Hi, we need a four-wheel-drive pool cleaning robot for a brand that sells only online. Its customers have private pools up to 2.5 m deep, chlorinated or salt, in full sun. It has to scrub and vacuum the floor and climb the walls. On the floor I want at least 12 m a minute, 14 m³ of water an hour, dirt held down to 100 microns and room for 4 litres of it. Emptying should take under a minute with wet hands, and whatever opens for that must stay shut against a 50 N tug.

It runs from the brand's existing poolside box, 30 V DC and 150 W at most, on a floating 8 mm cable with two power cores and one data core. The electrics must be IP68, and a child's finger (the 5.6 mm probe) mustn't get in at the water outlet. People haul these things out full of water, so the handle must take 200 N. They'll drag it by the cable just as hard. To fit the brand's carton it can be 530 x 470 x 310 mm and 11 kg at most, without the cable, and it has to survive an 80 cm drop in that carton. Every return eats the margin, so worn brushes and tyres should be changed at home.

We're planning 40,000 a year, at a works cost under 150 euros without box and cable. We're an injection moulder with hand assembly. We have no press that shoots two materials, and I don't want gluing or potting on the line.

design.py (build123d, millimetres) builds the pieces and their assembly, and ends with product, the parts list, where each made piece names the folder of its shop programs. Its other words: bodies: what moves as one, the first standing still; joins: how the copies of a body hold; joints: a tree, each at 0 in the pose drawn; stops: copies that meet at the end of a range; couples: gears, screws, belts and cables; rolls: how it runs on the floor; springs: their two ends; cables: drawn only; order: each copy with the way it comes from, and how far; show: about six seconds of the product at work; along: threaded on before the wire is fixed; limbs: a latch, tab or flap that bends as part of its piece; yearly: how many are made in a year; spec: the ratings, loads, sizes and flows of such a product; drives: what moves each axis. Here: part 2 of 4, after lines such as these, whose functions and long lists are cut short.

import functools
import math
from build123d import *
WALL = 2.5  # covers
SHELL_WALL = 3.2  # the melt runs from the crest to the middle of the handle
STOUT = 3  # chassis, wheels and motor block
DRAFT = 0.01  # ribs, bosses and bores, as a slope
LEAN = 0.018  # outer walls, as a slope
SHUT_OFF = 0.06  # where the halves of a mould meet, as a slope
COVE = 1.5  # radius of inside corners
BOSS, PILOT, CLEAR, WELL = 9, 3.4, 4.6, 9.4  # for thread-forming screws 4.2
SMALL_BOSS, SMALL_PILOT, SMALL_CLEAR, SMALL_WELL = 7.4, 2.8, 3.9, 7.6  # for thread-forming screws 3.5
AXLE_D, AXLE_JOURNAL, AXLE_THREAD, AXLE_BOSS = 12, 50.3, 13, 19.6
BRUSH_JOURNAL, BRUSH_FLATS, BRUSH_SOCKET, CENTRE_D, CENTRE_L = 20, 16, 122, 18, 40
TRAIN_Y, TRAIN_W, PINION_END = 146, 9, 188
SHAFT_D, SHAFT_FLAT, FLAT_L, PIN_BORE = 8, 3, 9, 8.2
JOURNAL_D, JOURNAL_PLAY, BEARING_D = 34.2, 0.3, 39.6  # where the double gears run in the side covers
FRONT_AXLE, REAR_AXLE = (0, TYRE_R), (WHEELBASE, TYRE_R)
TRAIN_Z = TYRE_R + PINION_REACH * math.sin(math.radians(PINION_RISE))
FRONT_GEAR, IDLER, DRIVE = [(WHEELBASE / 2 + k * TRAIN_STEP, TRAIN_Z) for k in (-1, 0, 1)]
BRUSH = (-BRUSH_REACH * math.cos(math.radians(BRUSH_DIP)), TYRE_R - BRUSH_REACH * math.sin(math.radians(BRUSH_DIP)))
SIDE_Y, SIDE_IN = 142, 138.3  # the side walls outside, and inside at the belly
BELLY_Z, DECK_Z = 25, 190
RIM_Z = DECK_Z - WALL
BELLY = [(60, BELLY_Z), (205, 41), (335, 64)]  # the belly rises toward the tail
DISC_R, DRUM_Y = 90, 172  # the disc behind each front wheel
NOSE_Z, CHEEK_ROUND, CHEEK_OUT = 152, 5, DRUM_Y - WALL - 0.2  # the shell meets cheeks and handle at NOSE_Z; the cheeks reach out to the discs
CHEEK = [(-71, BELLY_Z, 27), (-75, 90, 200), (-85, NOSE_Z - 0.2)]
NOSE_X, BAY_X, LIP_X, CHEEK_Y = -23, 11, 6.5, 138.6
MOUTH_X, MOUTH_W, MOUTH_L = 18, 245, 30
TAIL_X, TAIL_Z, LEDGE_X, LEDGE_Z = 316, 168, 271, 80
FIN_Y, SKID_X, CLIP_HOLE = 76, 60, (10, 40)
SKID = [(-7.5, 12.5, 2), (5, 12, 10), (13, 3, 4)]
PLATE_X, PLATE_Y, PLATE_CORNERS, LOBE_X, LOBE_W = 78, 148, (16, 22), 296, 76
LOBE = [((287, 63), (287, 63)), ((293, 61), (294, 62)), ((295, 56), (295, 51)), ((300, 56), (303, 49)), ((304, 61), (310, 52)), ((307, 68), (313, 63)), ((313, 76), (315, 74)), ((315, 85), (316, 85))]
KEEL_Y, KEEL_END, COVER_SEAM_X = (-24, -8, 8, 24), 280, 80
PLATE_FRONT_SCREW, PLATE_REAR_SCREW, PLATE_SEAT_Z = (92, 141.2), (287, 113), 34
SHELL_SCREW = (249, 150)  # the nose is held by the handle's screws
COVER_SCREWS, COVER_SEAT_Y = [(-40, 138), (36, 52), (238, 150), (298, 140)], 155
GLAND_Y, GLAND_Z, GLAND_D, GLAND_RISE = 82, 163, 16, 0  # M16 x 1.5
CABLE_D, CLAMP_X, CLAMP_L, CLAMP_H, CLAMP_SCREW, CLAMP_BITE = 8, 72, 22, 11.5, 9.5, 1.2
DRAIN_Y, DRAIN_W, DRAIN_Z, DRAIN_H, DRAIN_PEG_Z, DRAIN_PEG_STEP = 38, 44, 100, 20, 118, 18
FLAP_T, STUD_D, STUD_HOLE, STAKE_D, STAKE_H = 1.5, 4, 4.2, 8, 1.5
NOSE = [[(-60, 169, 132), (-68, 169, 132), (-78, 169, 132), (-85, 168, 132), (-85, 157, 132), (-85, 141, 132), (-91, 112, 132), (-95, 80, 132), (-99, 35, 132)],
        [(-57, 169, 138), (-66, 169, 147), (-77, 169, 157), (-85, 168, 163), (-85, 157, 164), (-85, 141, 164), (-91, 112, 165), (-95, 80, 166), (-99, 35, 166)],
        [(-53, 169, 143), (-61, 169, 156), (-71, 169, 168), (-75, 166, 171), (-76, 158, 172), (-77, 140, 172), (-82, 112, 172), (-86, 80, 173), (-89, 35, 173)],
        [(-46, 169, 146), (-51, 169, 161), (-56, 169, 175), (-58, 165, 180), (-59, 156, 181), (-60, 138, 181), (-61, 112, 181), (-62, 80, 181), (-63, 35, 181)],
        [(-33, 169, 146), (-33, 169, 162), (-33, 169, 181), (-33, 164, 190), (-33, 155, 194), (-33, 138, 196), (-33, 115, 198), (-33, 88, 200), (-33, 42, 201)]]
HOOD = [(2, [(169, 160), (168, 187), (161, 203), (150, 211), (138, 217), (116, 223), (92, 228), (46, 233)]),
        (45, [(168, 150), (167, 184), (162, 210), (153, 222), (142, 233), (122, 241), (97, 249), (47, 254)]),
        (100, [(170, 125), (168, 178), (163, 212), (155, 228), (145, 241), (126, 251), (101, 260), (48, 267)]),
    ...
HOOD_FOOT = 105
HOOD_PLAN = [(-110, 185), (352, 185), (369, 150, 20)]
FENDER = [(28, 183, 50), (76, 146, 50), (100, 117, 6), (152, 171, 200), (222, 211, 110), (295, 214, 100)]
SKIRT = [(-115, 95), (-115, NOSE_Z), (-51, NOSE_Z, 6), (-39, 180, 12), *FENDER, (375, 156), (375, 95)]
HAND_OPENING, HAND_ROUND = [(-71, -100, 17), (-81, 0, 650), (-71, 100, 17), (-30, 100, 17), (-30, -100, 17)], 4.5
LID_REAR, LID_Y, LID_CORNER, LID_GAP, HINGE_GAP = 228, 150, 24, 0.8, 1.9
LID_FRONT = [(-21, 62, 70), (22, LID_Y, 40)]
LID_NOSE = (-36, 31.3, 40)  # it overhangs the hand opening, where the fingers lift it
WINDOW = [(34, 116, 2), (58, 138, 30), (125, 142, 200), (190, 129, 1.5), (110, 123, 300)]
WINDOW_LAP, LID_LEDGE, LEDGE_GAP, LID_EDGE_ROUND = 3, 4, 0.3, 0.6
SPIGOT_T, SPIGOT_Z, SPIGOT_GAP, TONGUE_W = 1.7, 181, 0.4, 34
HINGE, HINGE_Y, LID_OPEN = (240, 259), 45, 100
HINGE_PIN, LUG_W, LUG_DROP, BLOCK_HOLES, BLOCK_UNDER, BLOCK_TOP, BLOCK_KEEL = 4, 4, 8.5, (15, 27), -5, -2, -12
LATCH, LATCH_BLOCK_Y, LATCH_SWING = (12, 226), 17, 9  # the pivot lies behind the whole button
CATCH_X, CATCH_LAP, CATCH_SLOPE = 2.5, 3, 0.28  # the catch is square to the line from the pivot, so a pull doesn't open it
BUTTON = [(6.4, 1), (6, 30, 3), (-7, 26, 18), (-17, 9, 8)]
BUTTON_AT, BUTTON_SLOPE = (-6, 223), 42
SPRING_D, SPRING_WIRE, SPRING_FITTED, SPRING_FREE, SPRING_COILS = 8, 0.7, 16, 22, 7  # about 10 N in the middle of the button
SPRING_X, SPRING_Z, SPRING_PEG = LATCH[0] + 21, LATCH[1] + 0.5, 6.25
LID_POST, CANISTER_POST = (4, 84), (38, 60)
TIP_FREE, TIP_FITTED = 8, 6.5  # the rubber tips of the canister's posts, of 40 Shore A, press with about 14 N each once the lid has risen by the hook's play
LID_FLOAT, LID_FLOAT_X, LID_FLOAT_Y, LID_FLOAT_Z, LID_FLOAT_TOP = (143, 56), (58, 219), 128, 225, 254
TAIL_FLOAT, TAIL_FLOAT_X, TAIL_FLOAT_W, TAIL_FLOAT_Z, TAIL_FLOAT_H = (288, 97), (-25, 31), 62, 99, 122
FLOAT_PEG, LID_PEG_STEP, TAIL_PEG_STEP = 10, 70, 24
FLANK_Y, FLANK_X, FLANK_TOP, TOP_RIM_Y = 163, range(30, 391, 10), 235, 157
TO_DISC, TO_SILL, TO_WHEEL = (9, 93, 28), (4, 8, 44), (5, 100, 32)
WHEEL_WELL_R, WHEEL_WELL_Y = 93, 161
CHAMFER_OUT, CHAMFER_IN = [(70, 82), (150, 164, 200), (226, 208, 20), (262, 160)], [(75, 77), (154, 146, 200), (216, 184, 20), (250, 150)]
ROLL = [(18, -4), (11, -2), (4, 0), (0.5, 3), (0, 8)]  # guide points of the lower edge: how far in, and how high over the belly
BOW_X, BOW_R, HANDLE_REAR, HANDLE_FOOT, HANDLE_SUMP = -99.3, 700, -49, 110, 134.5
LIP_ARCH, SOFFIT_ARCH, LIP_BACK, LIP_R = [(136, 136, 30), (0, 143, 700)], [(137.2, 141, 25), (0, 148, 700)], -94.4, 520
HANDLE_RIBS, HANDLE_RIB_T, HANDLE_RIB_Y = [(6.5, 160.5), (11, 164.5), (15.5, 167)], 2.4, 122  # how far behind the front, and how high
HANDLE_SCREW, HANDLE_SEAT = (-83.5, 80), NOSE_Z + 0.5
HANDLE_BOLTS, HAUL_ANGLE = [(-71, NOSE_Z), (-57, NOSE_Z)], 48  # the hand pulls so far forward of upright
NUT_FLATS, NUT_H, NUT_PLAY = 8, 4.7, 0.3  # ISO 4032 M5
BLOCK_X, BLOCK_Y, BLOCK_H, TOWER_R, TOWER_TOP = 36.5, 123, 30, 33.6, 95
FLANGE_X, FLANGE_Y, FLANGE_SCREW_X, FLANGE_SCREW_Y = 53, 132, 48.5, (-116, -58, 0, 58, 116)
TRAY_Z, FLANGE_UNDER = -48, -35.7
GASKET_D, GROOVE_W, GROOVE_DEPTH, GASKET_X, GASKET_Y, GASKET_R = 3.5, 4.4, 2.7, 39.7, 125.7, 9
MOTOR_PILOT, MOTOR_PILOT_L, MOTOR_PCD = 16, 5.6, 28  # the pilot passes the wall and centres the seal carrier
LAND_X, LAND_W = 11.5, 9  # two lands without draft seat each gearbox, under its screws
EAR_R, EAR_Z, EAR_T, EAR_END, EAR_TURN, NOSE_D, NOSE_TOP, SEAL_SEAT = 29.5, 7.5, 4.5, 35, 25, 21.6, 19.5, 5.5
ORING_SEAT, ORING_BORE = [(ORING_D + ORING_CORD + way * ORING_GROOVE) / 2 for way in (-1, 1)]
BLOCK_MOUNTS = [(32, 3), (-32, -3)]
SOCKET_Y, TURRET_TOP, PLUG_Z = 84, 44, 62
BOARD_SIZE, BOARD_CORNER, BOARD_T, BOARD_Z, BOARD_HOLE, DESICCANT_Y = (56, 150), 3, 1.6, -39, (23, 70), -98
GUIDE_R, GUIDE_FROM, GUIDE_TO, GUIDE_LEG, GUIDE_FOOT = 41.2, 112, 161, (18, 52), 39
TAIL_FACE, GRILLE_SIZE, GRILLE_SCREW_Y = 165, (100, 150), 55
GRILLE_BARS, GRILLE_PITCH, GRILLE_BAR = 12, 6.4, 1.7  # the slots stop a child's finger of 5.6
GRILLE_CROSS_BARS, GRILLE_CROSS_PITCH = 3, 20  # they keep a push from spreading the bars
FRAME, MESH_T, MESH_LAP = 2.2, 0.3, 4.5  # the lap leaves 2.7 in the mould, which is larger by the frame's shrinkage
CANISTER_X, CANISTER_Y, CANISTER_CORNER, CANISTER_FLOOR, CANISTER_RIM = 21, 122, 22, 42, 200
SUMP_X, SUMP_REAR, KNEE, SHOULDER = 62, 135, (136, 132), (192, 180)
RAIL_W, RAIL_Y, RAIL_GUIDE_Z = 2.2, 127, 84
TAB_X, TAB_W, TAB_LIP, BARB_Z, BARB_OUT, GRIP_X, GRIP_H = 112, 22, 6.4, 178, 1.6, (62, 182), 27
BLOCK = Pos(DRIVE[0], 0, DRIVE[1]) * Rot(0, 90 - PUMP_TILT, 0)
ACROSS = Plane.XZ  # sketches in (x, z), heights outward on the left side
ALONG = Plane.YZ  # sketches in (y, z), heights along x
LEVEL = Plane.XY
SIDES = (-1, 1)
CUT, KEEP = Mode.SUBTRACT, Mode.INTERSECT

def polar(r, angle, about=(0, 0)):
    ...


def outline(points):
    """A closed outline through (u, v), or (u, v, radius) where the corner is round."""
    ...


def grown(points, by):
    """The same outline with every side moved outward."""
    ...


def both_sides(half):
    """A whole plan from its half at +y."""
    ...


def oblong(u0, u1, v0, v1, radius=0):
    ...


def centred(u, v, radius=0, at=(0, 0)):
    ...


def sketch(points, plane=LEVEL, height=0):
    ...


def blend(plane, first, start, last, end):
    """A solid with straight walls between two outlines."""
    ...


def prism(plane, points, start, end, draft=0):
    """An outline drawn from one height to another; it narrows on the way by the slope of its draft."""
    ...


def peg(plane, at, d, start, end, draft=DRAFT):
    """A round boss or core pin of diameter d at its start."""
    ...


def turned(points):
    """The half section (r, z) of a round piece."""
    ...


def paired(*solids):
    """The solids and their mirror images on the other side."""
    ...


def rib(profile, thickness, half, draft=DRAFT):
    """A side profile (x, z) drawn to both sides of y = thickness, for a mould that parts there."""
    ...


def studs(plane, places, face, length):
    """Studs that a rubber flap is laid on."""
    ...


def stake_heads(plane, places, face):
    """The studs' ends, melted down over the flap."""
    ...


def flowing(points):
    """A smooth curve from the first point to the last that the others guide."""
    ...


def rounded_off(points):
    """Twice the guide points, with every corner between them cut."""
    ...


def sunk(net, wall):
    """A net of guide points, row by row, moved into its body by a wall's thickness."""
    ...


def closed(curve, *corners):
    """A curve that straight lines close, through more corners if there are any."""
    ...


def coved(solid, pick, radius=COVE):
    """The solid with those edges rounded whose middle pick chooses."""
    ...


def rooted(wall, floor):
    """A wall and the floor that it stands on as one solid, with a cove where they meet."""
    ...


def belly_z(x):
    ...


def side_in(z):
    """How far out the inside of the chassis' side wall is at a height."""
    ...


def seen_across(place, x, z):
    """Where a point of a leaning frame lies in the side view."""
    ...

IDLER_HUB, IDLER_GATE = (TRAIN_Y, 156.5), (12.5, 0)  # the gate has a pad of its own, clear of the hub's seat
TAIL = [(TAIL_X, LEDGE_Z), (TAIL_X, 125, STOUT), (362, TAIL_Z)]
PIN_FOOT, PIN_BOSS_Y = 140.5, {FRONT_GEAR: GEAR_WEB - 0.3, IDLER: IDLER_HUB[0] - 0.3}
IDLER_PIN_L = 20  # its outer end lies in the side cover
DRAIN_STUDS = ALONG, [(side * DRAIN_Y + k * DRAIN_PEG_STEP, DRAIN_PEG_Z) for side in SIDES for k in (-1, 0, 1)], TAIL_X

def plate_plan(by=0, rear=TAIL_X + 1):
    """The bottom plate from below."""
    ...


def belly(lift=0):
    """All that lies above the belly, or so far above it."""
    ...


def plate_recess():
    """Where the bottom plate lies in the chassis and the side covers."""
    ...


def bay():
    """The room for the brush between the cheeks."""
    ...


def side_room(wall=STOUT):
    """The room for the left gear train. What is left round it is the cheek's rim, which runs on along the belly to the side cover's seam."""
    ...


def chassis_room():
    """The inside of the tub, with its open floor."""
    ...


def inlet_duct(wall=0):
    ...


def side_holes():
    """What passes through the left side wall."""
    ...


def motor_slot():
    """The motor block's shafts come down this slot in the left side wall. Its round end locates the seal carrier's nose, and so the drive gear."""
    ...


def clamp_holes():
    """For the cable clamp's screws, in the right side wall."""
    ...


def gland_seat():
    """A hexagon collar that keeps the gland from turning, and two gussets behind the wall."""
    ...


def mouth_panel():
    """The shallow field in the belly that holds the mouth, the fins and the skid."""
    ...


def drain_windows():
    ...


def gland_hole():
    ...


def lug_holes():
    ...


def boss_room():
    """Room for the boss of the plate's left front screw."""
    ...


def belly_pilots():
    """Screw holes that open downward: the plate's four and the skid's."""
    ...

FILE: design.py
def make_chassis():
    """The tub, which the pump sucks empty: cheeks for the brush, suction duct, and on both sides the seats of axles, gears and covers."""
    side = [*CHEEK, (-80, CHEEK[-1][1]), (-76, 164), (-46, 181), (NOSE_X - 2, RIM_Z), (335, RIM_Z), *TAIL[::-1], (LEDGE_X, LEDGE_Z, COVE), (LEDGE_X - 1, belly_z(LEDGE_X - 1)), *BELLY[1::-1]]
    web = [(BAY_X + 1, BELLY_Z + 1), (BAY_X + 1, 84), (BRUSH[0] - 8, BRUSH[1] + 17), (BRUSH[0] - 8, BRUSH[1] - 17), (-10, BELLY_Z + 1)]
    fork = [(BRUSH[0] + 9.3, BRUSH[1] - 9.1, 9), (BRUSH[0] + 9.3, BRUSH[1] + 9.1, 9), (BRUSH[0] - 12, BRUSH[1] + 9.8), (BRUSH[0] - 12, BRUSH[1] - 9.8)]
    with BuildPart() as chassis:
        extrude(sketch(side, ACROSS), CHEEK_OUT, both=True)
        add(bay() & prism(ACROSS, oblong(-110, LIP_X, 10, HANDLE_FOOT), -150, 150), mode=CUT)
        on_cheek = lambda at: CHEEK_Y < abs(at.Y) < SIDE_Y and at.X < 0 and at.Z < HANDLE_FOOT - 1
        fillet([edge for edge in chassis.edges() if on_cheek(edge @ 0.5)], CHEEK_ROUND)
        add(bay(), mode=CUT)
        add([chassis_room(), *paired(side_room())], mode=CUT)
        add(paired(prism(ACROSS, oblong(FLANK_X[1], COVER_SEAM_X + 1, 15, 40), 156, DRUM_Y) - flank()), mode=CUT)
        add([plate_recess(), mouth_panel()], mode=CUT)
        with BuildPart():
            add(prism(ACROSS, web, -3, 3))
            add(prism(LEVEL, both_sides([(BAY_X + 1, 1.9), (BRUSH[0] - 9, 1.3)]), 20, 90), mode=KEEP)
            add(prism(ACROSS, fork, -3, 3), mode=CUT)
        duct_foot = prism(LEVEL, centred(MOUTH_L + 10, MOUTH_W + 10, 4, (MOUTH_X + MOUTH_L / 2, 0)), BELLY_Z + STOUT / 2, BELLY_Z + STOUT)
        add(rooted(inlet_duct(WALL), duct_foot))
        add([inlet_duct(), blend(LEVEL, centred(MOUTH_L + 2, MOUTH_W + 8, 5, (MOUTH_X + MOUTH_L / 2, 0)), BELLY_Z, centred(MOUTH_L, MOUTH_W, 4, (MOUTH_X + MOUTH_L / 2, 0)), BELLY_Z + STOUT)], mode=CUT)
        bosses = [peg(ACROSS, axle, AXLE_BOSS, SIDE_Y, DRUM_Y) for axle in (FRONT_AXLE, REAR_AXLE)]
        bosses += [Pos(axle[0], 0, axle[1]) * Rot(Y=turn) * blend(ACROSS, oblong(8, 16, -1.2, 1.2), SIDE_Y, oblong(8.2, 11, -1, 1), 158) for axle in (FRONT_AXLE, REAR_AXLE) for turn in (60, 180, 300)]
        bosses += [peg(ACROSS, BRUSH, BRUSH_JOURNAL + 6.6, SIDE_Y, DRUM_Y + 0.7)]
        bosses += [peg(ACROSS, at, 15, SIDE_Y, end) for at, end in PIN_BOSS_Y.items()]
        bosses += [Pos(FRONT_GEAR[0], 0, TRAIN_Z) * Rot(Y=turn) * prism(ACROSS, oblong(6, 32, -1.1, 1.1), SIDE_Y, TRAIN_Y - 0.7, LEAN) for turn in range(30, 360, 60)]
        bosses += [peg(ACROSS, at, BOSS, SIDE_Y, COVER_SEAT_Y) for at in COVER_SCREWS]
        lug = lambda x, y, inner, width=BOSS: [(x - width / 2, -inner), (x - width / 2 + 0.2, -y - BOSS / 2, 4), (x + width / 2 - 0.2, -y - BOSS / 2, 4), (x + width / 2, -inner)]
        x, y = SHELL_SCREW
        bosses += [prism(LEVEL, lug(x, y + 0.5, SIDE_Y - 1, 14), RIM_Z - STOUT, RIM_Z)]
        bosses += [blend(ACROSS, centred(1.8, 14, 0, (x + way * 5.6, RIM_Z - 9)), SIDE_Y, centred(1.5, 1.4, 0, (x + way * 5.6, RIM_Z - 2.6)), y + 1.5) for way in SIDES]
        x, y = PLATE_FRONT_SCREW
        bosses += [prism(LEVEL, lug(x, y, SIDE_Y - 1), PLATE_SEAT_Z, PLATE_SEAT_Z + 17) & prism(ACROSS, oblong(x - 6, x + 6, PLATE_SEAT_Z - 1, PLATE_SEAT_Z + 16), SIDE_Y - 1, 150, DRAFT)]
        bosses += [prism(LEVEL, oblong(x - BOSS / 2, x + BOSS / 2, 1.5 - SIDE_Y, BOSS / 2 - y), PLATE_SEAT_Z, PLATE_SEAT_Z + 16.5, LEAN)]
        bosses += [peg(LEVEL, (PLATE_REAR_SCREW[0], -PLATE_REAR_SCREW[1]), BOSS, LEDGE_Z + STOUT, LEDGE_Z + 16.5)]
        bosses += [blend(LEVEL, centred(20, 3, 0, (SKID_X, -FIN_Y)), BELLY_Z + 2, centred(3, 1.6, 0, (SKID_X - 6, -FIN_Y)), BELLY_Z - 4)]
        foot = belly_z(TAB_X) + 2 * WALL
        bosses += [prism(LEVEL, oblong(*sorted(TAB_X + way * (RAIL_W / 2 + k) for k in (0.05, 2.45)), -SIDE_Y + 1, -CANISTER_Y - 0.7), foot, RAIL_GUIDE_Z, DRAFT) for way in SIDES]
        add(paired(*bosses))
        add([peg(LEVEL, (SKID_X, 0), SMALL_BOSS, BELLY_Z + 1.5, BELLY_Z + 13), *gland_seat()])
        add(studs(*DRAIN_STUDS, FLAP_T) + stake_heads(*DRAIN_STUDS))
        add(paired(*side_holes(), motor_slot(), boss_room()), mode=CUT)
        add([*drain_windows(), gland_hole(), *clamp_holes(), *lug_holes(), *belly_pilots()], mode=CUT)
        add(paired(peg(LEVEL, CLIP_HOLE, 4, BELLY_Z, BELLY_Z + 1, 0.3)), mode=CUT)
    return chassis.part


def make_cable_clamp():
    """Saddle that two screws draw against the side wall: its teeth bite the cable's jacket, and take the pull when the robot is hauled up."""
    half, depth = CABLE_D / 2 + 0.2, CABLE_D + WALL
    with BuildPart() as clamp:
        add(prism(LEVEL, centred(CLAMP_L, 2 * half + 4.6), 0, -depth, LEAN))
        add(paired(peg(LEVEL, (0, CLAMP_SCREW), BOSS - 0.4, 0, -CLAMP_H)))
        add(prism(LEVEL, centred(CLAMP_L + 2, 2 * half), 0, -CABLE_D, LEAN), mode=CUT)
        with GridLocations(CLAMP_L / 3, 0, 3, 1):
            add(prism(ACROSS, [(-1.2, -CABLE_D), (1.2, -CABLE_D), (0.3, CLAMP_BITE - CABLE_D), (-0.3, CLAMP_BITE - CABLE_D)], -half - 0.5, half + 0.5))
        add(paired(peg(LEVEL, (0, CLAMP_SCREW), PILOT + 0.1, 0, -CLAMP_H)), mode=CUT)
    return clamp.part


def dish_y(x, z):
    """How far out the side cover's dished face is."""
    swell = lambda distance, rise, full, width: rise * min(max(1 - (distance - full) / width, 0), 1.3) ** 2
    y = FLANK_Y + math.hypot(swell(z - belly_z(x), *TO_SILL), swell(math.dist((x, z), REAR_AXLE), *TO_WHEEL))
    return y + (DRUM_Y - y) / TO_DISC[0] * swell(math.dist((x, z), FRONT_AXLE), *TO_DISC)


@functools.cache
def flank(wall=0):
    """All inside the left side cover's face, or deeper in it than wall: the dish with its rolled sill and the fender, less the rear wheel's well."""
    net = []
    for x in FLANK_X:
        low = belly_z(x)
        levels = [low + 15 + (FLANK_TOP - low - 15) * k / 22 for k in range(23)]
        net.append([Vector(x, inward - dish_y(x, low + ROLL[-1][1]), low + up) for inward, up in ROLL] + [Vector(x, -dish_y(x, z), z) for z in levels])
    net = sunk(net, -wall)
    for end, way in ((0, -1), (-1, 1)):
        net[end] = [Vector(FLANK_X[end] + way * wall, point.Y, point.Z) for point in net[end]]
    dish = Solid.make_loft([closed(flowing(row), Vector(row[-1].X, -130, row[-1].Z), Vector(row[0].X, -130, row[0].Z - 2)) for row in net])
    outer, inner = [grown([*edge, (385, 110), (385, 225), (edge[0][0], 225)], -0.4 * wall) for edge in (CHAMFER_OUT, CHAMFER_IN)]
    fender = blend(ACROSS, outer, DRUM_Y + 1 - wall, inner, FLANK_Y - 2 - wall)
    well = peg(ACROSS, REAR_AXLE, 2 * (WHEEL_WELL_R + 0.35 * wall), WHEEL_WELL_Y - wall, DRUM_Y + 5, -0.8)
    return dish + fender - coved(well, lambda at: -at.Y < WHEEL_WELL_Y + 1, COVE + wall)


COVER_EDGE = [(5, 181), *((x, z - 0.9, r) for x, z, r in FENDER), (359, 166.7, 4), (TAIL_X + 4, 128, 30), (TAIL_X - 2, LEDGE_Z + 3, 22),
              (222, LEDGE_Z + 3, 10), (218, belly_z(218) - 0.8, 6), BELLY[0], (5, BELLY_Z)]


def cover_wells():
    return [peg(ACROSS, at, WELL, COVER_SEAT_Y + WALL, DRUM_Y + 1, -LEAN) for at in COVER_SCREWS]


def cover_ways():
    """The way for the brush shaft, and the seats on the axle bosses that locate the cover."""
    ways = [(FRONT_AXLE, AXLE_BOSS - 0.7), (REAR_AXLE, AXLE_BOSS - 0.35), (BRUSH, BRUSH_JOURNAL + 6.8)]
    return [peg(ACROSS, at, d, 150, DRUM_Y + 1, -DRAFT) for at, d in ways]


@functools.cache
def make_side_cover_left():
    """Sculpted panel over the gear train, with the disc that closes front wheel and cheek, and the outer bearings of all three gears. The shell's edge stands on its fender."""
    face, back = TRAIN_Y + TRAIN_W, DRUM_Y - WALL
    with BuildPart() as cover:
        add(flank() & prism(ACROSS, COVER_EDGE, SIDE_Y, DRUM_Y, -DRAFT))
        add(flank(WALL) & coved(prism(ACROSS, grown(COVER_EDGE, -2), SIDE_Y - 1, back, DRAFT), lambda at: -at.Y > back - 1, WALL / 2), mode=CUT)
        add(prism(ACROSS, [(0, 105), (250, 105), (352, 168), (352, 230), (0, 230)], TOP_RIM_Y, SIDE_Y - 1, -0.1), mode=CUT)
        seam = COVER_SEAM_X + 0.5
        add(prism(ACROSS, [(0, 15), (seam, 15), (seam, belly_z(seam) + STOUT + 0.2), (BELLY[0][0], BELLY_Z + STOUT + 0.2), (0, BELLY_Z + STOUT + 0.2)], SIDE_Y - 1, DRUM_Y + 1), mode=CUT)
        add([peg(ACROSS, FRONT_AXLE, 2 * DISC_R, back, DRUM_Y, 0.1), prism(ACROSS, [*CHEEK[:-1], (*CHEEK[-1], 2), (0, CHEEK[-1][1]), (0, BELLY_Z)], back, DRUM_Y, 0.1)])
        wells = lambda places, end: [peg(ACROSS, at, WELL + 4.4, COVER_SEAT_Y, end, -LEAN) for at in places]
        add([boss & flank(WALL / 2) for boss in (*wells(COVER_SCREWS[2:], DRUM_Y), peg(ACROSS, IDLER, 13.6, IDLER_HUB[1] + 0.3, DRUM_Y, -DRAFT))])
        add([*wells(COVER_SCREWS[:2], back + 1), peg(ACROSS, FRONT_GEAR, BEARING_D, face + 0.3, back + 1, -DRAFT)])
        add([peg(ACROSS, DRIVE, BEARING_D, WHEEL_WELL_Y - WALL / 2, end) for end in (face + 0.8, DRUM_Y)])
        holes = [*cover_wells(), *cover_ways(), *(peg(ACROSS, at, CLEAR, COVER_SEAT_Y - 1, COVER_SEAT_Y + STOUT, 0) for at in COVER_SCREWS)]
        holes += [peg(ACROSS, IDLER, PIN_BORE, IDLER_HUB[1], PIN_FOOT + IDLER_PIN_L + 0.3, 0), *(peg(ACROSS, at, JOURNAL_D + JOURNAL_PLAY, face, DRUM_Y + 1) for at in (FRONT_GEAR, DRIVE))]
        add([*holes, prism(ACROSS, centred(10, 20, 0, (SHELL_SCREW[0], LEDGE_Z + STOUT)), SIDE_Y - 1, SHELL_SCREW[1] + 4.6, DRAFT)], mode=CUT)
        add(prism(LEVEL, plate_plan(0.6, 360), 15, LEDGE_Z + 1), mode=CUT)
    return cover.part


def make_side_cover_right():
    with BuildPart() as cover:
        add(make_side_cover_left())
        mirror(about=Plane.XZ, mode=Mode.REPLACE)
    return cover.part


PLATE_RIM = [*((x, belly_z(x) + WALL) for x in (BELLY[0][0], BELLY[1][0], 224)), (228, LEDGE_Z)]
PLATE_SEATS = [(PLATE_FRONT_SCREW, PLATE_SEAT_Z), (PLATE_REAR_SCREW, LEDGE_Z)]


def lobe(wall=0):
    """One scoop of the plate's tail, filled. It hangs from the plate's straight edge and curls up to the chassis' ledge."""
    net = []
    for k in range(-4, 5):
        full = 1 - abs(k / 4) ** 2.5
        net.append([Vector(a[0] + (b[0] - a[0]) * full, k * LOBE_W / 8, a[1] + (b[1] - a[1]) * full) for a, b in LOBE])
    rows = [[Vector(moved.X, row[0].Y, moved.Z) for moved in inner] for row, inner in zip(net, sunk(net, -1.05 * wall))]
    return Solid.make_loft([closed(flowing(row), Vector(LOBE_X - 12, row[0].Y, row[-1].Z)) for row in rows])


@functools.cache
def plate_body(wall=0):
    """The bottom plate as a filled dish, with four scoops behind its straight tail edge."""
    floor = belly(wall) & prism(LEVEL, oblong(0, LOBE_X + 3, -160, 160), 10, LEDGE_Z + 3)
    scoop = lobe(wall)
    return (floor + [Pos(Y=k * LOBE_W) * scoop for k in (-1.5, -0.5, 0.5, 1.5)]) & prism(LEVEL, plate_plan(0.2 - wall), LEDGE_Z + 2, 15, LEAN)


def make_bottom_plate():
    """Black plate under the motor block, with two long ribs and a short one between them, four keels and a rib across their ends."""
    under = lambda points: [(x, belly_z(x) - drop) for x, drop in points]
    with BuildPart() as plate:
        add(plate_body())
        add(prism(ACROSS, [*PLATE_RIM, (345, LEDGE_Z), (345, 10), (PLATE_RIM[0][0], 10)], -160, 160), mode=KEEP)
        add(plate_body(WALL), mode=CUT)
        for y, profile, width in [(y, under([(92, -1), (94, 1), (BELLY[1][0], 1), (LOBE_X - 7, 1), (LOBE_X - 5, -1), (BELLY[1][0], -1)]), 2.4) for y in (-LOBE_W, LOBE_W)] + \
                                 [(0, under([(92, -1), (94, 1), (140, 1), (142, -1)]), 2.4)] + \
                                 [(y, under([(128, -1), (198, 8), (209, 8), (215, 1.5), (KEEL_END, 1.5), (KEEL_END + 3, -1), (BELLY[1][0], -1)]), 3) for y in KEEL_Y]:
            add(prism(ACROSS, profile, -y - 3, -y + 3) & prism(LEVEL, centred(300, width, 0, (200, y)), 60, 20, DRAFT))
        add(prism(ACROSS, under([(KEEL_END - 5, -1), (KEEL_END - 4, 1), (KEEL_END - 2.4, 1), (KEEL_END - 1.8, -1)]), KEEL_Y[0], KEEL_Y[-1]))
        add(paired(*[peg(LEVEL, at, WELL + 3.4, seat, 20, -LEAN) & plate_body(WALL / 4) for at, seat in PLATE_SEATS]))
        add(paired(*[peg(LEVEL, at, WELL - 1, seat - WALL, 20, -LEAN) for at, seat in PLATE_SEATS], *[peg(LEVEL, at, CLEAR, seat - STOUT, seat + 1, 0) for at, seat in PLATE_SEATS]), mode=CUT)
    return plate.part


def make_skid():
    """The small shield behind the mouth, whose fin keeps it off steps and drains."""
    with BuildPart() as skid:
        add(prism(LEVEL, both_sides(SKID), 0, -WALL, 0.05))
        add(peg(LEVEL, (0, 0), SMALL_WELL + 4.4, -WALL, -6, 0.15))
        add(blend(LEVEL, oblong(4.5, SKID[-1][0] - 1, -1.3, 1.3), -WALL, oblong(4.5, 7, -0.8, 0.8), -6.6))
        add([peg(LEVEL, (0, 0), SMALL_WELL - 0.2, -WALL, -7, -0.05), peg(LEVEL, (0, 0), SMALL_CLEAR, 0, -WALL, 0)], mode=CUT)
    return skid.part


DRAIN_FLAP = centred(DRAIN_W + 10, 38, 3, (0, -14))


def make_drain_flap():
    """Rubber flap that lets the water out when the robot is lifted; suction shuts it."""
    with BuildPart() as flap:
        extrude(sketch(DRAIN_FLAP), FLAP_T, dir=(0, 0, 1))
        with GridLocations(DRAIN_PEG_STEP, 0, 3, 1):
            Hole(STUD_HOLE / 2)
    return flap.part


# Handle


BOW_AXIS = (BOW_X + BOW_R, 0)


def bow(inside=0):
    """All behind the handle's front, which leans forward as the cheeks do."""
    (x0, z0, _), (x1, z1) = CHEEK[1:]
    front = Edge.make_three_point_arc(*[(*polar(BOW_R - inside, 180 + turn, BOW_AXIS), NOSE_Z) for turn in (-13, 0, 13)])
    plan = Face(closed(front, Vector(0, (front @ 1).Y, NOSE_Z), Vector(0, (front @ 0).Y, NOSE_Z)))
    down = Vector(x0 - x1, 0, z0 - z1)
    return Solid.extrude(plan.translate(down * -0.2), down * 1.1)


def arch(half, by=0):
    """The room under one of the handle's arches."""
    corner, crown = half
    points = [(corner[0] + 0.6, 80), corner, crown, (-corner[0], *corner[1:]), (-corner[0] - 0.6, 80)]
    return prism(ALONG, grown(points, by), -120, 0)


def cheek_y(x):
    """How far out the cheek's inner face is."""
    return CHEEK_Y + DRAFT * (BAY_X + 1 - x)


def between_cheeks(inside, start, end):
    """The handle's ends and its rear, drafted from one height to another."""
    return prism(LEVEL, grown(both_sides([(x, cheek_y(x) - 0.03) for x in (-110, HANDLE_REAR)]), -inside), start, end, DRAFT)


def hand_opening(by, start, end):
    """The hand opening behind the handle, which widens from one height to another."""
    return prism(LEVEL, grown(HAND_OPENING, by), start, end, -LEAN)


def nut_y(x):
    """The inner face of one of the handle's nuts."""
    return cheek_y(x) - STOUT - NUT_PLAY / 2 - NUT_H


def handle_bolt_holes():
    return [peg(ACROSS, (x, z), 5.5, cheek_y(x) - STOUT - 0.4, SIDE_Y, 0) for x, z in HANDLE_BOLTS]


def nut_pocket(x, z):
    """Two cheeks, a back wall with a notch for the bolt's tip, and a floor that sets the nut on the bolt's axis."""
    half, back, top, floor = NUT_FLATS / 2 + 0.1, nut_y(x) - NUT_PLAY / 2, z + 3.5, z - NUT_FLATS / math.sqrt(3) - 0.1
    room = [(x - half + 0.1, 130), (x - 1.1, 130), (x - 0.9, floor), (x + 0.9, floor), (x + 1.1, 130), (x + half - 0.1, 130), (x + half + 0.15, top + 1), (x - half - 0.15, top + 1)]
    notch = [(x - 2.8, z - 2.8, 2.7), (x + 2.8, z - 2.8, 2.7), (x + 2.9, top + 1), (x - 2.9, top + 1)]
    walls = prism(LEVEL, oblong(x - half - 1.6, x + half + 1.6, back - 1.8, cheek_y(x) - 1.8), top, HANDLE_SUMP - 1, -DRAFT)
    behind_nut = prism(LEVEL, oblong(x - 9, x + 9, back + 0.2, SIDE_Y), 130, top + 1, -DRAFT)
    return walls - [prism(ACROSS, room, 1 - back, -SIDE_Y) & behind_nut, prism(ACROSS, notch, -back - 1, 3 - back)]


def make_handle_underside():
    """The handle's lower half, which carries the robot: a lip that sweeps down into both cheeks, three ribs that stand up into the shell, two wells for its screws,
    and at each end two pockets for M5 nuts."""
    near = lambda at, solid: solid.shell().distance_to(at) < 0.01
    with BuildPart() as underside:
        add(bow() & between_cheeks(0, NOSE_Z, HANDLE_FOOT))
        soffit, opening = arch(SOFFIT_ARCH), hand_opening(0, NOSE_Z, 100)
        behind_lip = peg(LEVEL, (LIP_BACK + LIP_R, 0), 2 * LIP_R, NOSE_Z, 100, -DRAFT)
        add([arch(LIP_ARCH), soffit & behind_lip, opening], mode=CUT)
        fillet([edge for edge in underside.edges() if near(edge @ 0.5, soffit) and near(edge @ 0.5, opening)], STOUT)
        for face, radius in ((bow(), COVE), (behind_lip, 0.8)):
            fillet([edge for edge in underside.edges() if near(edge @ 0.5, arch(LIP_ARCH)) and near(edge @ 0.5, face) and (edge @ 0.5).Z > HANDLE_FOOT + 0.1], radius)
        add((bow(STOUT) & between_cheeks(STOUT, NOSE_Z, HANDLE_SUMP)) - [arch(SOFFIT_ARCH, STOUT), hand_opening(STOUT, NOSE_Z, 100)], mode=CUT)
        with BuildPart():
            for behind, top in HANDLE_RIBS:
                r, half = BOW_R - behind, HANDLE_RIB_T / 2
                section = Pos(*BOW_AXIS) * Rot(Z=180) * turned([(r - half - 0.1, 138), (r + half + 0.1, 138), (r + half - 0.2, top), (r - half + 0.2, top)])
                turn = math.degrees(math.asin(HANDLE_RIB_Y / r))
                add(Solid.revolve(section, 2 * turn, Axis((*BOW_AXIS, 0), (0, 0, 1))).rotate(Axis((*BOW_AXIS, 0), (0, 0, 1)), -turn))
            add(paired(peg(LEVEL, HANDLE_SCREW, SMALL_WELL + 4, HANDLE_SEAT, 138, -LEAN), *(nut_pocket(*at) for at in HANDLE_BOLTS)))
            add([arch(SOFFIT_ARCH, STOUT / 2), *paired(peg(LEVEL, HANDLE_SCREW, SMALL_BOSS + 0.4, HANDLE_SEAT, 175, -LEAN))], mode=CUT)
        ears = prism(ACROSS, [(-79, NOSE_Z), (-75, NOSE_Z + 8, 4), (HANDLE_REAR - 1, NOSE_Z + 8, 4), (HANDLE_REAR - 0.5, NOSE_Z)], -150, 150)
        add(ears & between_cheeks(0, NOSE_Z, NOSE_Z + 9) - prism(LEVEL, both_sides([(x, cheek_y(x) - 0.03 - STOUT) for x in (-110, 0)]), NOSE_Z, NOSE_Z + 9, -DRAFT))
        add(paired(peg(LEVEL, HANDLE_SCREW, SMALL_WELL, HANDLE_SEAT - WALL, 135, -LEAN), peg(LEVEL, HANDLE_SCREW, SMALL_CLEAR, HANDLE_SEAT - STOUT, HANDLE_SEAT, 0), *handle_bolt_holes()), mode=CUT)
    return underside.part


# Shell and lid


@functools.cache
def hood(wall=0):
    """The filled shape of shell and lid, or what lies deeper in it than wall."""
    halves = [[Vector(x + LEAN * (z - NOSE_Z), y - LEAN * (z - NOSE_Z), z) for x, y, z in half] for half in NOSE]
    halves += [[Vector(x, y, z) for y, z in [(half[0][0] + LEAN * (half[0][1] - HOOD_FOOT), HOOD_FOOT), *half]] for x, half in HOOD]
    rows = [rounded_off(half + [Vector(p.X, -p.Y, p.Z) for p in half[::-1]]) for half in halves]
    skin = list(zip(*(rounded_off(rounded_off(list(line)))[1:] for line in zip(*rows))))
    net = sunk(skin, wall)
    for row, outer in zip(net, skin):
        row[0], row[-1] = [Vector(p.X, p.Y - math.copysign(wall, p.Y), p.Z - wall) for p in (outer[0], outer[-1])]
    net[0] = [Vector(p.X, p.Y, net[0][0].Z) for p in net[0]]
    net[-1] = [Vector(HOOD[-1][0], p.Y, p.Z) for p in net[-1]]
    return Solid.make_loft([closed(flowing(row)) for row in net])


def under_hood(x, y):
    """How high the hood's inside is at a place."""
    return max(point.Z for point, _ in hood(WALL).find_intersection_points(Axis((x, y, 0), (0, 0, 1))))


def before_tail(wall):
    """All ahead of the tail's slanted face, and of the crest's upright edge above it."""
    foot, knee = [seen_across(BLOCK, w, TAIL_FACE) for w in (120, -53)]
    return prism(ACROSS, grown([(-130, 80), (foot[0], 80), foot, (*knee, 3), (knee[0] - 1, 300), (-130, 300)], -wall), -200, 200)


@functools.cache
def shell_body(wall=0):
    """The hood within its faces at the tail, less the hand opening. The edges of both are rounded."""
    opening = hand_opening(wall - 40 * LEAN, NOSE_Z - 40, 240)
    body = (hood(wall) & prism(LEVEL, grown(both_sides(HOOD_PLAN), 1.5 - wall), 90, 295, LEAN) & before_tail(wall)) - opening
    on = lambda solid, at: solid.shell().distance_to(at) < 0.01
    round_opening = lambda at: at.X < NOSE_X and on(opening, at) and on(hood(wall), at)
    round_tail = lambda at: on(before_tail(wall), at) and (on(hood(wall), at) or at.X > HOOD_PLAN[1][0])
    return coved(body, lambda at: at.Z > NOSE_Z + 8 and (round_opening(at) or round_tail(at)), HAND_ROUND - wall)


def under_skirt():
    """What is cut away under the shell's edge: the drums of the front wheels, the waist, and the arches over the rear wheels."""
    return prism(ACROSS, SKIRT, -220, 220)


def lid_plan(by, rear=LID_REAR, front=LID_NOSE):
    return grown(both_sides([front, LID_FRONT[1], (rear, LID_Y, LID_CORNER)]), by)


def lid_recess(by):
    return prism(LEVEL, lid_plan(LID_GAP + by), DECK_Z, 285, -DRAFT)


def lid_well(by, floor):
    """The well under the lid, narrower than the lid by the ledge that its rim shuts on."""
    return prism(LEVEL, lid_plan(LID_GAP - LID_LEDGE + by, LID_REAR - HINGE_GAP - 1, LID_FRONT[0]), floor, 285, -DRAFT)


def gutter():
    """A flat floor for the groove round the lid, where the hood is so steep that the groove would be a sharp notch."""
    (x0, y0, r0), (x1, y1, r1) = LID_FRONT
    slant = math.degrees(math.atan2(y1 - y0, x1 - x0))
    nose, front = (x0 + r0, y0 - r0 * math.tan(math.radians(45 - slant / 2))), (x1 + r1 * math.tan(math.radians(slant / 2)), y1 - r1)
    rear = (LID_REAR - LID_CORNER, LID_Y - LID_CORNER)
    stations = [(polar(run, slant, nose), r0, 90 + slant) for run in range(-20, 45, 16)]
    stations += [(front, r1, angle) for angle in range(150, 90, -10)] + [((rear[0] - k * 13, rear[1]), LID_CORNER, 90) for k in range(12, 0, -1)]
    sections = []
    for centre, r, angle in stations + [(rear, LID_CORNER, angle) for angle in range(88, 20, -9)]:
        z = under_hood(*polar(r - 0.3, angle, centre)) - 2.5 * LEDGE_GAP
        sections.append(Wire.make_polygon([(*polar(r + out, angle, centre), z - drop) for out, drop in ((-1.2, 0), (1.8, 0), (1.8, 3.2), (-1.2, 3.2))]))
    return Solid.make_loft(sections, ruled=True)


def spigot(thickness, side_view):
    """A part of the shell's wall that goes down into the tub, so that the pump draws through the mouth only."""
    y, foot = side_in(RIM_Z) - SPIGOT_GAP, 100
    plan, taper = oblong(NOSE_X + STOUT + SPIGOT_GAP, TAIL[-1][0] - 2, -y, y, thickness + 1.2), DRAFT * (RIM_Z - foot)
    wall = prism(LEVEL, grown(plan, -taper), foot, 275, -DRAFT) - prism(LEVEL, grown(plan, taper - thickness), foot, 275, DRAFT)
    return wall & prism(ACROSS, side_view, -150, 150)


def canister_plan(by=0, rear=SHOULDER[0]):
    """The canister's outline at its floor's height, drawn out to a rear face."""
    x, y = CANISTER_X, CANISTER_Y
    return grown(both_sides([(x, y - CANISTER_CORNER, 3), (x + CANISTER_CORNER, y, 3), (rear, y)]), by)


def shell_openings():
    """In the deck for the canister, its tabs, the latch and the water; in the tail for the jet; and notches for the lid's lugs, whose ends stop the lid."""
    deck = [canister_plan(3.1), oblong(SHOULDER[0] - 8, LID_REAR - 8, -100, 100, 6), oblong(CATCH_X, CANISTER_X + 5, -25, 25, 3),
            *(centred(TAB_W + 3, 2 * TAB_LIP, 0, (TAB_X, side * (CANISTER_Y + 4))) for side in SIDES)]
    jet = oblong(*(seen_across(BLOCK, w, TAIL_FACE - WALL / 2)[0] for w in (-46, 46)), -63, 63, 22)
    notch = oblong(LID_REAR - 7, HINGE[0] + 8.3, HINGE_Y - LUG_W / 2 - 0.3, HINGE_Y + LUG_W / 2 + 0.3)
    return [prism(LEVEL, plan, 185, 195, -LEAN) for plan in deck], [prism(LEVEL, jet, 175, 275, -DRAFT)], paired(prism(LEVEL, notch, HINGE[1] - LUG_DROP - 2, 280, -SHUT_OFF))


def catch_z(x):
    """The underside of the deck's catch, which falls toward its edge."""
    return RIM_Z - CATCH_SLOPE * (x - CATCH_X + CATCH_LAP + 2)


def block_bosses(pivot, y):
    """Bosses for a pair of hinge blocks, and their pilot holes."""
    seat = pivot[1] + BLOCK_TOP
    places = [(pivot[0] + x, side * y) for x in BLOCK_HOLES for side in SIDES]
    return [peg(LEVEL, at, SMALL_BOSS, seat, 275, -DRAFT) for at in places], [peg(LEVEL, at, SMALL_PILOT + 0.1, seat, under_hood(*at) - 1) for at in places]


def float_pegs(centre, step, tip):
    """Hollow pegs that a float is pushed on."""
    return [peg(LEVEL, at, FLOAT_PEG, tip, 275, -DRAFT) - peg(LEVEL, at, FLOAT_PEG - 3.2, tip, 276) for at in step(centre)]

def make_shell():
    """Upper shell, in one sweep from the handle to the crest and the fenders. Under the lid it sinks to a deck that the canister hangs through.
    It closes the tub, and two tongues close the motors' slots."""
    bosses, pilots = block_bosses(HINGE, HINGE_Y)
    bosses += paired(peg(LEVEL, SHELL_SCREW, BOSS - 0.4, RIM_Z, 245, -DRAFT), peg(LEVEL, HANDLE_SCREW, SMALL_BOSS, HANDLE_SEAT, 185, -DRAFT))
    with BuildPart() as shell:
        add(shell_body())
        add(shell_body(SHELL_WALL), mode=CUT)
        add(under_skirt(), mode=CUT)
        add((lid_recess(WALL) & shell_body(WALL / 2)) - hood(2 * WALL))
        add(lid_well(WALL, RIM_Z) & hood(WALL / 2))
        add(spigot(SPIGOT_T, [(-30, SPIGOT_Z), (335, SPIGOT_Z), (355, TAIL_Z + 2.1), (370, TAIL_Z + 2.1), (370, 280), (-30, 280)]) & shell_body(WALL / 2))
        wedges = [oblong(-18.6, -14.5, 58, 71.5), oblong(15.6, 20, 133.4, 138.6)]  # where spigot and well meet at a slant
        add([fill & hood(WALL / 2) for fill in paired(*[prism(LEVEL, plan, RIM_Z, 230, -DRAFT) for plan in wedges])])
        tongue = [(DRIVE[0] + way * (TONGUE_W / 2 - taper), z) for way in SIDES for taper, z in ((2, TRAIN_Z + 1), (0, RIM_Z + 1))[::way]]
        add(spigot(WALL + 0.2, tongue) - peg(ACROSS, DRIVE, NOSE_D + 1.2, -150, 150, 0))
        add(coved(lid_well(0, DECK_Z), lambda at: at.Z < DECK_Z + 1), mode=CUT)
        add(lid_recess(0) - hood(WALL + LEDGE_GAP), mode=CUT)
        add(paired(gutter()))
        add(prism(ACROSS, [(x, catch_z(x)) for x in (CATCH_X - CATCH_LAP - 4, CATCH_X + 1)] + [(CATCH_X + 1, RIM_Z + 1)], -14, 14))
        pegs = paired(*float_pegs(TAIL_FLOAT, lambda c: [(c[0], c[1] + k * TAIL_PEG_STEP / 2) for k in SIDES], TAIL_FLOAT_Z + TAIL_FLOAT_H - 23))
        add([boss & hood(WALL / 2) & before_tail(WALL) for boss in bosses + pegs])
        pilots += paired(peg(LEVEL, SHELL_SCREW, PILOT + 0.2, RIM_Z, under_hood(*SHELL_SCREW) - 1.5), peg(LEVEL, HANDLE_SCREW, SMALL_PILOT + 0.1, HANDLE_SEAT, under_hood(*HANDLE_SCREW) - 1.5))
        add(sum(shell_openings(), pilots), mode=CUT)
    return shell.part


def make_lid():
    """Lid with a nose to lift it by, two hinge lugs, the seats of the latch, and pegs for its float. Two posts rest on the deck, and two hold the canister down on the duct."""
    bosses, pilots = block_bosses(LATCH, LATCH_BLOCK_Y)
    x, z = HINGE
    lug = [(x - 60, z + 9), (x - 13.6, z + 9), (x - 12.7, z + 7.45), (x - 8, z + 4.9), (x + 4.5, z + 4.5, 4.2), (x + 4.5, z - 4.5, 4.2), (x - 4, z - 4.7), (x - 14, z - LUG_DROP), (x - 21, z - 4)]
    seat = SPRING_Z + SPRING_FITTED
    with BuildPart() as lid:
        add(hood())
        add(prism(LEVEL, lid_plan(0.3, LID_REAR - HINGE_GAP), 185, 285, DRAFT), mode=KEEP)
        add(hood(WALL), mode=CUT)
        underside = lid.faces().sort_by(SortBy.AREA)[-2:].sort_by(Axis.Z)[0]
        fillet(underside.edges(), LID_EDGE_ROUND)
        bosses += paired(*float_pegs(LID_FLOAT, lambda c: [(c[0] + k * LID_PEG_STEP / 2, c[1]) for k in SIDES], LID_FLOAT_Z + 2))
        bosses += paired(*[peg(LEVEL, at, 8, foot, 275, -DRAFT) - peg(LEVEL, at, 4.6, foot, 276) for at, foot in ((LID_POST, DECK_Z), (CANISTER_POST, CANISTER_RIM + FRAME + TIP_FITTED))])
        bosses += [peg(LEVEL, (SPRING_X, 0), SPRING_D + 1, seat, 275, -DRAFT) + peg(LEVEL, (SPRING_X, 0), SPRING_D - 2, seat, seat - SPRING_PEG) - peg(LEVEL, (SPRING_X, 0), 3.5, seat - SPRING_PEG, 276)]
        add([boss & hood(WALL / 2) for boss in bosses])
        add(paired(prism(ACROSS, lug, HINGE_Y - 3, HINGE_Y + 3) & prism(LEVEL, centred(130, LUG_W - 0.2, 0, (x, -HINGE_Y)), z - 10, z + 10, -DRAFT)))
        add([*pilots, prism(LEVEL, grown(both_sides(BUTTON), 0.9), 200, 245, -DRAFT), *paired(prism(LEVEL, grown(WINDOW, 0.1), 215, 275, DRAFT), peg(ACROSS, HINGE, HINGE_PIN + 0.05, HINGE_Y - 3, HINGE_Y + 3, 0))], mode=CUT)
    return lid.part


def make_post_tip():
    """Rubber tip that presses the canister down, drawn as squeezed. Its stem is pushed into the post's bore."""
    with BuildPart() as tip:
        revolve(turned([(0, 0), (3.9, 0), (3.9, TIP_FITTED), (2.35, TIP_FITTED), (2.35, TIP_FITTED + 6), (1.9, TIP_FITTED + 7), (0, TIP_FITTED + 7)]), Axis.Z)
    return tip.part


def make_window_right():
    """Smoked streak in the lid's shoulder, with a lip that is welded under the lid."""
    with BuildPart() as window:
        add(prism(LEVEL, WINDOW, 215, 275, DRAFT) & hood())
        add(prism(LEVEL, grown([(p[0], p[1], p[2] + 1) for p in WINDOW], WINDOW_LAP), 215, 275, DRAFT) & hood(WALL + 0.04) & prism(LEVEL, oblong(27, 194, 100, 147), 200, 280))
        add(hood(WALL + 1.5), mode=CUT)
    return window.part


def make_window_left():
    with BuildPart() as window:
        add(make_window_right())
        mirror(about=Plane.XZ, mode=Mode.REPLACE)
    return window.part


def make_latch():
    """Push button on two trunnions: a hook below, whose long ramp meets the deck as the lid is pushed shut, and a tail for the spring behind."""
    x, z = LATCH
    slope = Pos(BUTTON_AT[0], 0, BUTTON_AT[1]) * Rot(Y=-BUTTON_SLOPE)
    front, rear, tip, end = CATCH_X + 0.7, CATCH_X + 3.7, CATCH_X - CATCH_LAP, RIM_Z - 11
    hook = [(front, z + 4), (front, catch_z(front) - 0.2), (tip, catch_z(tip) - 0.2), (tip, catch_z(tip) - 1.2), (CATCH_X + 5.4, end), (CATCH_X + 7.2, end + 1.6), (rear, end + 6.5),
            (rear, z - 4), (rear + 1.5, z - 2.6), (x + 2, z - 2.6), (x + 3, z + BLOCK_TOP - 0.1), (SPRING_X + 5, z + BLOCK_TOP - 0.1), (SPRING_X + 5, SPRING_Z + 0.02), (x + 3.4, SPRING_Z + 0.02),
            (x + 1.6, z + 2.4), (x - 1.6, z + 2.4), (x - 3, z + 1.2), (rear, z + 2), (rear, z + 6.5)]
    with BuildPart() as latch:
        add(paired(slope * blend(ACROSS, oblong(-22, 22, -2.6, 0.8), 0, oblong(-22, 22, -2.2, -0.2), 33)))
        add(prism(LEVEL, both_sides(BUTTON), 195, 245), mode=KEEP)
        add(rib(hook, 0, 10))
        add(paired(peg(ACROSS, LATCH, HINGE_PIN + 0.1, 9, LATCH_BLOCK_Y + 5.5), prism(ACROSS, oblong(SPRING_X - 1.9, SPRING_X + 1.9, z + BLOCK_TOP - 0.05, SPRING_Z), 9, LATCH_BLOCK_Y + 3, DRAFT)))
        add(rib(oblong(SPRING_X - 1.8, SPRING_X + 1.8, SPRING_Z - 1, SPRING_Z + SPRING_PEG), 0, 2.4))
    return latch.part


def make_hinge_block():
    """Fork with a bore for a pin, for the lid's hinge and for the latch. Two keels beside the screws bear the push on the open lid."""
    gap, width, end = LUG_W / 2 + 0.3, LUG_W / 2 + 4, BLOCK_HOLES[1] + 5
    with BuildPart() as block:
        add(prism(LEVEL, oblong(7, end, -width, width, 0), BLOCK_UNDER, BLOCK_TOP, LEAN))
        cheek = [(-4.6, BLOCK_UNDER), (-4.4, 4.5, 4.2), (4, 4.5, 6), (10.4, 1.5, 1), (10.6, BLOCK_UNDER)]
        add(paired(prism(ACROSS, cheek, 0, 8) & prism(LEVEL, oblong(-8, 12, -width, -gap), BLOCK_UNDER, 6, LEAN)))
        keel = [(-4.6, BLOCK_UNDER), (8, BLOCK_KEEL), (BLOCK_HOLES[0] + 5, BLOCK_KEEL), (end - 0.2, BLOCK_UNDER - 2), (end, BLOCK_UNDER)]
        add(paired(prism(ACROSS, keel, 0, 8) & prism(LEVEL, oblong(-8, end + 2, -width, -SMALL_WELL / 2), BLOCK_UNDER, BLOCK_KEEL - 1, LEAN)))
        add([peg(ACROSS, (0, 0), HINGE_PIN + 0.25, -width, width, 0), *[peg(LEVEL, (x, 0), SMALL_CLEAR, -6, 0, 0) for x in BLOCK_HOLES]], mode=CUT)
    return block.part


def make_lid_float():
    """Pad that fills the lid's crown, with a slot for the canister's grip."""
    (front, rear), y, foot, top = LID_FLOAT_X, LID_FLOAT_Y, LID_FLOAT_Z, LID_FLOAT_TOP
    with BuildPart() as foam:
        add(prism(LEVEL, both_sides([(front, y - 16, 8), (front + 34, y, 20), (rear, y, 14)]), foot, top, 0.03))
        add(prism(ACROSS, [(front - 1, foot), (front - 1, top - 15), (front + 60, top + 1), (rear + 1, top + 1), (rear + 1, foot)], -140, 140), mode=KEEP)
        add(prism(ALONG, [(z, v) for v, z in both_sides([(foot, y + 1), (top - 17, y + 1), (top - 2, y - 28), (top + 1, y - 60)])], 0, 240), mode=KEEP)
        add(prism(LEVEL, oblong(front - 9, GRIP_X[1] + 5, -15, 15, 4), foot, top, -0.03), mode=CUT)
        add(paired(*[peg(LEVEL, (LID_FLOAT[0] + k * LID_PEG_STEP / 2, LID_FLOAT[1]), FLOAT_PEG - 1.2, foot, top, -LEAN) for k in SIDES]), mode=CUT)
    return foam.part


def make_tail_float():
    (front, rear), y = TAIL_FLOAT_X, TAIL_FLOAT_W / 2
    with BuildPart() as foam:
        add(blend(LEVEL, oblong(front, rear, -y, y, 8), TAIL_FLOAT_H, oblong(front + 2, rear - 9, 2 - y, y - 2, 8), 0))
        add([peg(LEVEL, (0, k * TAIL_PEG_STEP / 2), FLOAT_PEG - 0.2, TAIL_FLOAT_H, TAIL_FLOAT_H - 26, LEAN) for k in SIDES], mode=CUT)
    return foam.part


def make_grille():
    """Louvred outlet in the tail's face, with a spigot that meets the flow guide."""
    top = TAIL_FACE + WALL
    with BuildPart() as grille:
        add(prism(LEVEL, centred(*GRILLE_SIZE, 28), TAIL_FACE, top, LEAN))
        add([peg(LEVEL, (0, 0), 2 * GUIDE_R + 5, TAIL_FACE, GUIDE_TO), *paired(peg(LEVEL, (0, GRILLE_SCREW_Y), BOSS, TAIL_FACE, GUIDE_TO))])
        with BuildPart(mode=CUT):
            add(peg(LEVEL, (0, 0), 2 * GUIDE_R, GUIDE_TO, top, -LEAN))
            with GridLocations(GRILLE_PITCH, 0, GRILLE_BARS, 1):
                add(prism(LEVEL, centred(GRILLE_BAR, 100), GUIDE_TO, top, LEAN), mode=CUT)
            with GridLocations(0, GRILLE_CROSS_PITCH, 1, GRILLE_CROSS_BARS):
                add(prism(LEVEL, centred(100, GRILLE_BAR), GUIDE_TO, top, LEAN), mode=CUT)
        add(paired(peg(LEVEL, (0, GRILLE_SCREW_Y), CLEAR, GUIDE_TO, top, 0)), mode=CUT)
    return grille.part


# Motor block

FLANGE_SCREWS = [(side * FLANGE_SCREW_X, y) for side in SIDES for y in FLANGE_SCREW_Y]
GUIDE_LEGS = [(i * GUIDE_LEG[0], k * GUIDE_LEG[1]) for i in SIDES for k in SIDES]
BOARD_HOLES = [(i * BOARD_HOLE[0], k * BOARD_HOLE[1]) for i in SIDES for k in SIDES]
MOTOR_HOLES = [polar(MOTOR_PCD / 2, 45 + 90 * k) for k in range(4)]
DRIVE_EARS, PUMP_EARS = [[polar(EAR_R, turn + 180 * k) for k in range(2)] for turn in (-EAR_TURN, 90)]
MOTOR_FACE_Y, MOTOR_FACE_Z = BLOCK_Y - STOUT, TOWER_TOP - STOUT


def mount_y(at):
    """Where the chassis' wall meets one of the block's four mounts."""
    return side_in(seen_across(BLOCK, *at)[1]) - 0.05


def motor_holes(plane, face):
    """A motor's pilot bore and four screw holes through the wall that it is screwed to."""
    return [peg(plane, (0, 0), MOTOR_PILOT + 0.2, face - 0.5, face + STOUT, 0), *[peg(plane, at, 3.4, face - 0.5, face + STOUT, 0) for at in MOTOR_HOLES]]


def seal_collar(plane, face):
    """The collar that a seal carrier plugs into. Its bore squeezes the O-ring, and has a lead-in for it."""
    r = ORING_BORE
    return Location(plane.offset(face)) * Solid.revolve(turned([(r, 0), (r + 2.8, 0), (r + 2.7, 6), (r + 0.7, 6), (r + 0.04, 4.2)]), 360, Axis.Z)


def make_motor_housing():
    """Sealed box for both gearmotors, with a tower for the pump motor and a turret for the socket. It is open toward its cover."""
    box, flange = centred(2 * BLOCK_X, 2 * BLOCK_Y + 20), -BLOCK_H + STOUT
    with BuildPart() as housing:
        walls = prism(LEVEL, box, BLOCK_H, flange, -LEAN) & prism(LEVEL, centred(100, 2 * BLOCK_Y), -40, 40)
        body = rooted(walls, blend(LEVEL, centred(2 * FLANGE_X, 2 * FLANGE_Y, 8), -BLOCK_H, centred(2 * FLANGE_X - 0.2, 2 * FLANGE_Y - 0.2, 7.9), flange))
        body = rooted(peg(LEVEL, (0, 0), 2 * TOWER_R, TOWER_TOP, BLOCK_H, -LEAN), body)
        add(rooted(peg(LEVEL, (0, SOCKET_Y), 33, TURRET_TOP, BLOCK_H, -LEAN), body))
        bosses = [peg(LEVEL, at, BOSS - 0.6, flange, flange + 10.5) for at in FLANGE_SCREWS]
        bosses += [blend(LEVEL, centred(10, 2.2, 0, (x * 0.85, y)), flange, centred(9.6, 1.8, 0, (x * 0.85, y)), flange + 9.5) for x, y in FLANGE_SCREWS]
        bosses += [peg(LEVEL, at, BOSS, BLOCK_H, GUIDE_FOOT) for at in GUIDE_LEGS] + [peg(LEVEL, at, SMALL_BOSS, TOWER_TOP, TOWER_TOP + EAR_Z) for at in PUMP_EARS]
        bosses += paired(*[peg(ACROSS, at, SMALL_BOSS, BLOCK_Y, BLOCK_Y + EAR_Z) for at in DRIVE_EARS], *[peg(ACROSS, at, BOSS, BLOCK_Y, mount_y(at)) for at in BLOCK_MOUNTS])
        add(bosses + [seal_collar(LEVEL, TOWER_TOP), *paired(seal_collar(ACROSS, BLOCK_Y))])
        with BuildPart(mode=CUT):
            add(coved(prism(LEVEL, centred(2 * (BLOCK_X - STOUT), 2 * MOTOR_FACE_Y + 0.2, 3), BLOCK_H - STOUT, -BLOCK_H, -0.012), lambda at: at.Z > BLOCK_H - STOUT - 1))
            add([peg(LEVEL, (0, 0), 2 * (TOWER_R - STOUT), MOTOR_FACE_Z, BLOCK_H - STOUT, -LEAN), peg(LEVEL, (0, SOCKET_Y), 27, TURRET_TOP - STOUT, BLOCK_H - STOUT, -LEAN)])
            add([prism(LEVEL, centred(LAND_W, 3, 0, (x, side * (MOTOR_FACE_Y + 1.5))), -17, BLOCK_H) for x in (-LAND_X, LAND_X) for side in SIDES], mode=CUT)
        holes = [peg(LEVEL, at, PILOT + 0.2, -BLOCK_H, flange + 9) for at in FLANGE_SCREWS] + [peg(LEVEL, at, PILOT + 0.2, GUIDE_FOOT, GUIDE_FOOT - 10.7) for at in GUIDE_LEGS]
        holes += [peg(LEVEL, at, SMALL_PILOT + 0.1, TOWER_TOP + EAR_Z, TOWER_TOP - 0.7, 0) for at in PUMP_EARS] + motor_holes(LEVEL, MOTOR_FACE_Z)
        holes += [peg(LEVEL, (0, SOCKET_Y), GLAND_D + 0.3, TURRET_TOP - STOUT, TURRET_TOP, 0)]
        add(holes + paired(*end_holes()), mode=CUT)
    return housing.part


def end_holes():
    """The holes in the housing's left end."""
    holes = [peg(ACROSS, at, SMALL_PILOT + 0.1, BLOCK_Y + EAR_Z, BLOCK_Y - 0.7, 0) for at in DRIVE_EARS]
    return holes + [peg(ACROSS, at, PILOT + 0.2, mount_y(at), BLOCK_Y + 1.5) for at in BLOCK_MOUNTS] + motor_holes(ACROSS, MOTOR_FACE_Y)


def gasket_path(by=0):
    return grown(centred(2 * GASKET_X, 2 * GASKET_Y, GASKET_R), by)


def make_motor_cover():
    """Tray that carries the board and the desiccant, with the gasket's groove in its flange."""
    floor, groove = TRAY_Z + STOUT, -BLOCK_H - GROOVE_DEPTH
    with BuildPart() as cover:
        add(rooted(prism(LEVEL, gasket_path(-GROOVE_W / 2), FLANGE_UNDER, TRAY_Z, LEAN), prism(LEVEL, centred(2 * FLANGE_X, 2 * FLANGE_Y, 8), groove, FLANGE_UNDER, LEAN)))
        add([prism(LEVEL, gasket_path(GROOVE_W / 2 + 2), groove, -BLOCK_H, LEAN), *[peg(LEVEL, at, BOSS - 0.6, groove, -BLOCK_H) for at in FLANGE_SCREWS]])
        add(prism(LEVEL, gasket_path(GROOVE_W / 2), groove, -BLOCK_H, -LEAN) - prism(LEVEL, gasket_path(-GROOVE_W / 2), groove, -BLOCK_H, LEAN), mode=CUT)
        add(coved(prism(LEVEL, gasket_path(-GROOVE_W / 2 - 2.7), -BLOCK_H, floor, LEAN), lambda at: at.Z < floor + 1), mode=CUT)
        add([peg(LEVEL, at, 6.4, floor, BOARD_Z) for at in BOARD_HOLES] + [peg(LEVEL, (0, DESICCANT_Y), 33.6, floor, floor + 8) - peg(LEVEL, (0, DESICCANT_Y), 29.85, floor, floor + 8, -DRAFT)])
        add([peg(LEVEL, at, 2.4, BOARD_Z, floor - 1, 0) for at in BOARD_HOLES] + [peg(LEVEL, at, CLEAR, FLANGE_UNDER, -BLOCK_H, 0) for at in FLANGE_SCREWS], mode=CUT)
    return cover.part


def make_gasket():
    """Endless cord of round section, drawn at its free size."""
    with BuildPart() as gasket:
        path = outline(gasket_path())
        with BuildSketch(Plane(path @ 0, z_dir=path % 0)):
            Circle(GASKET_D / 2)
        sweep(path=path)
    return gasket.part
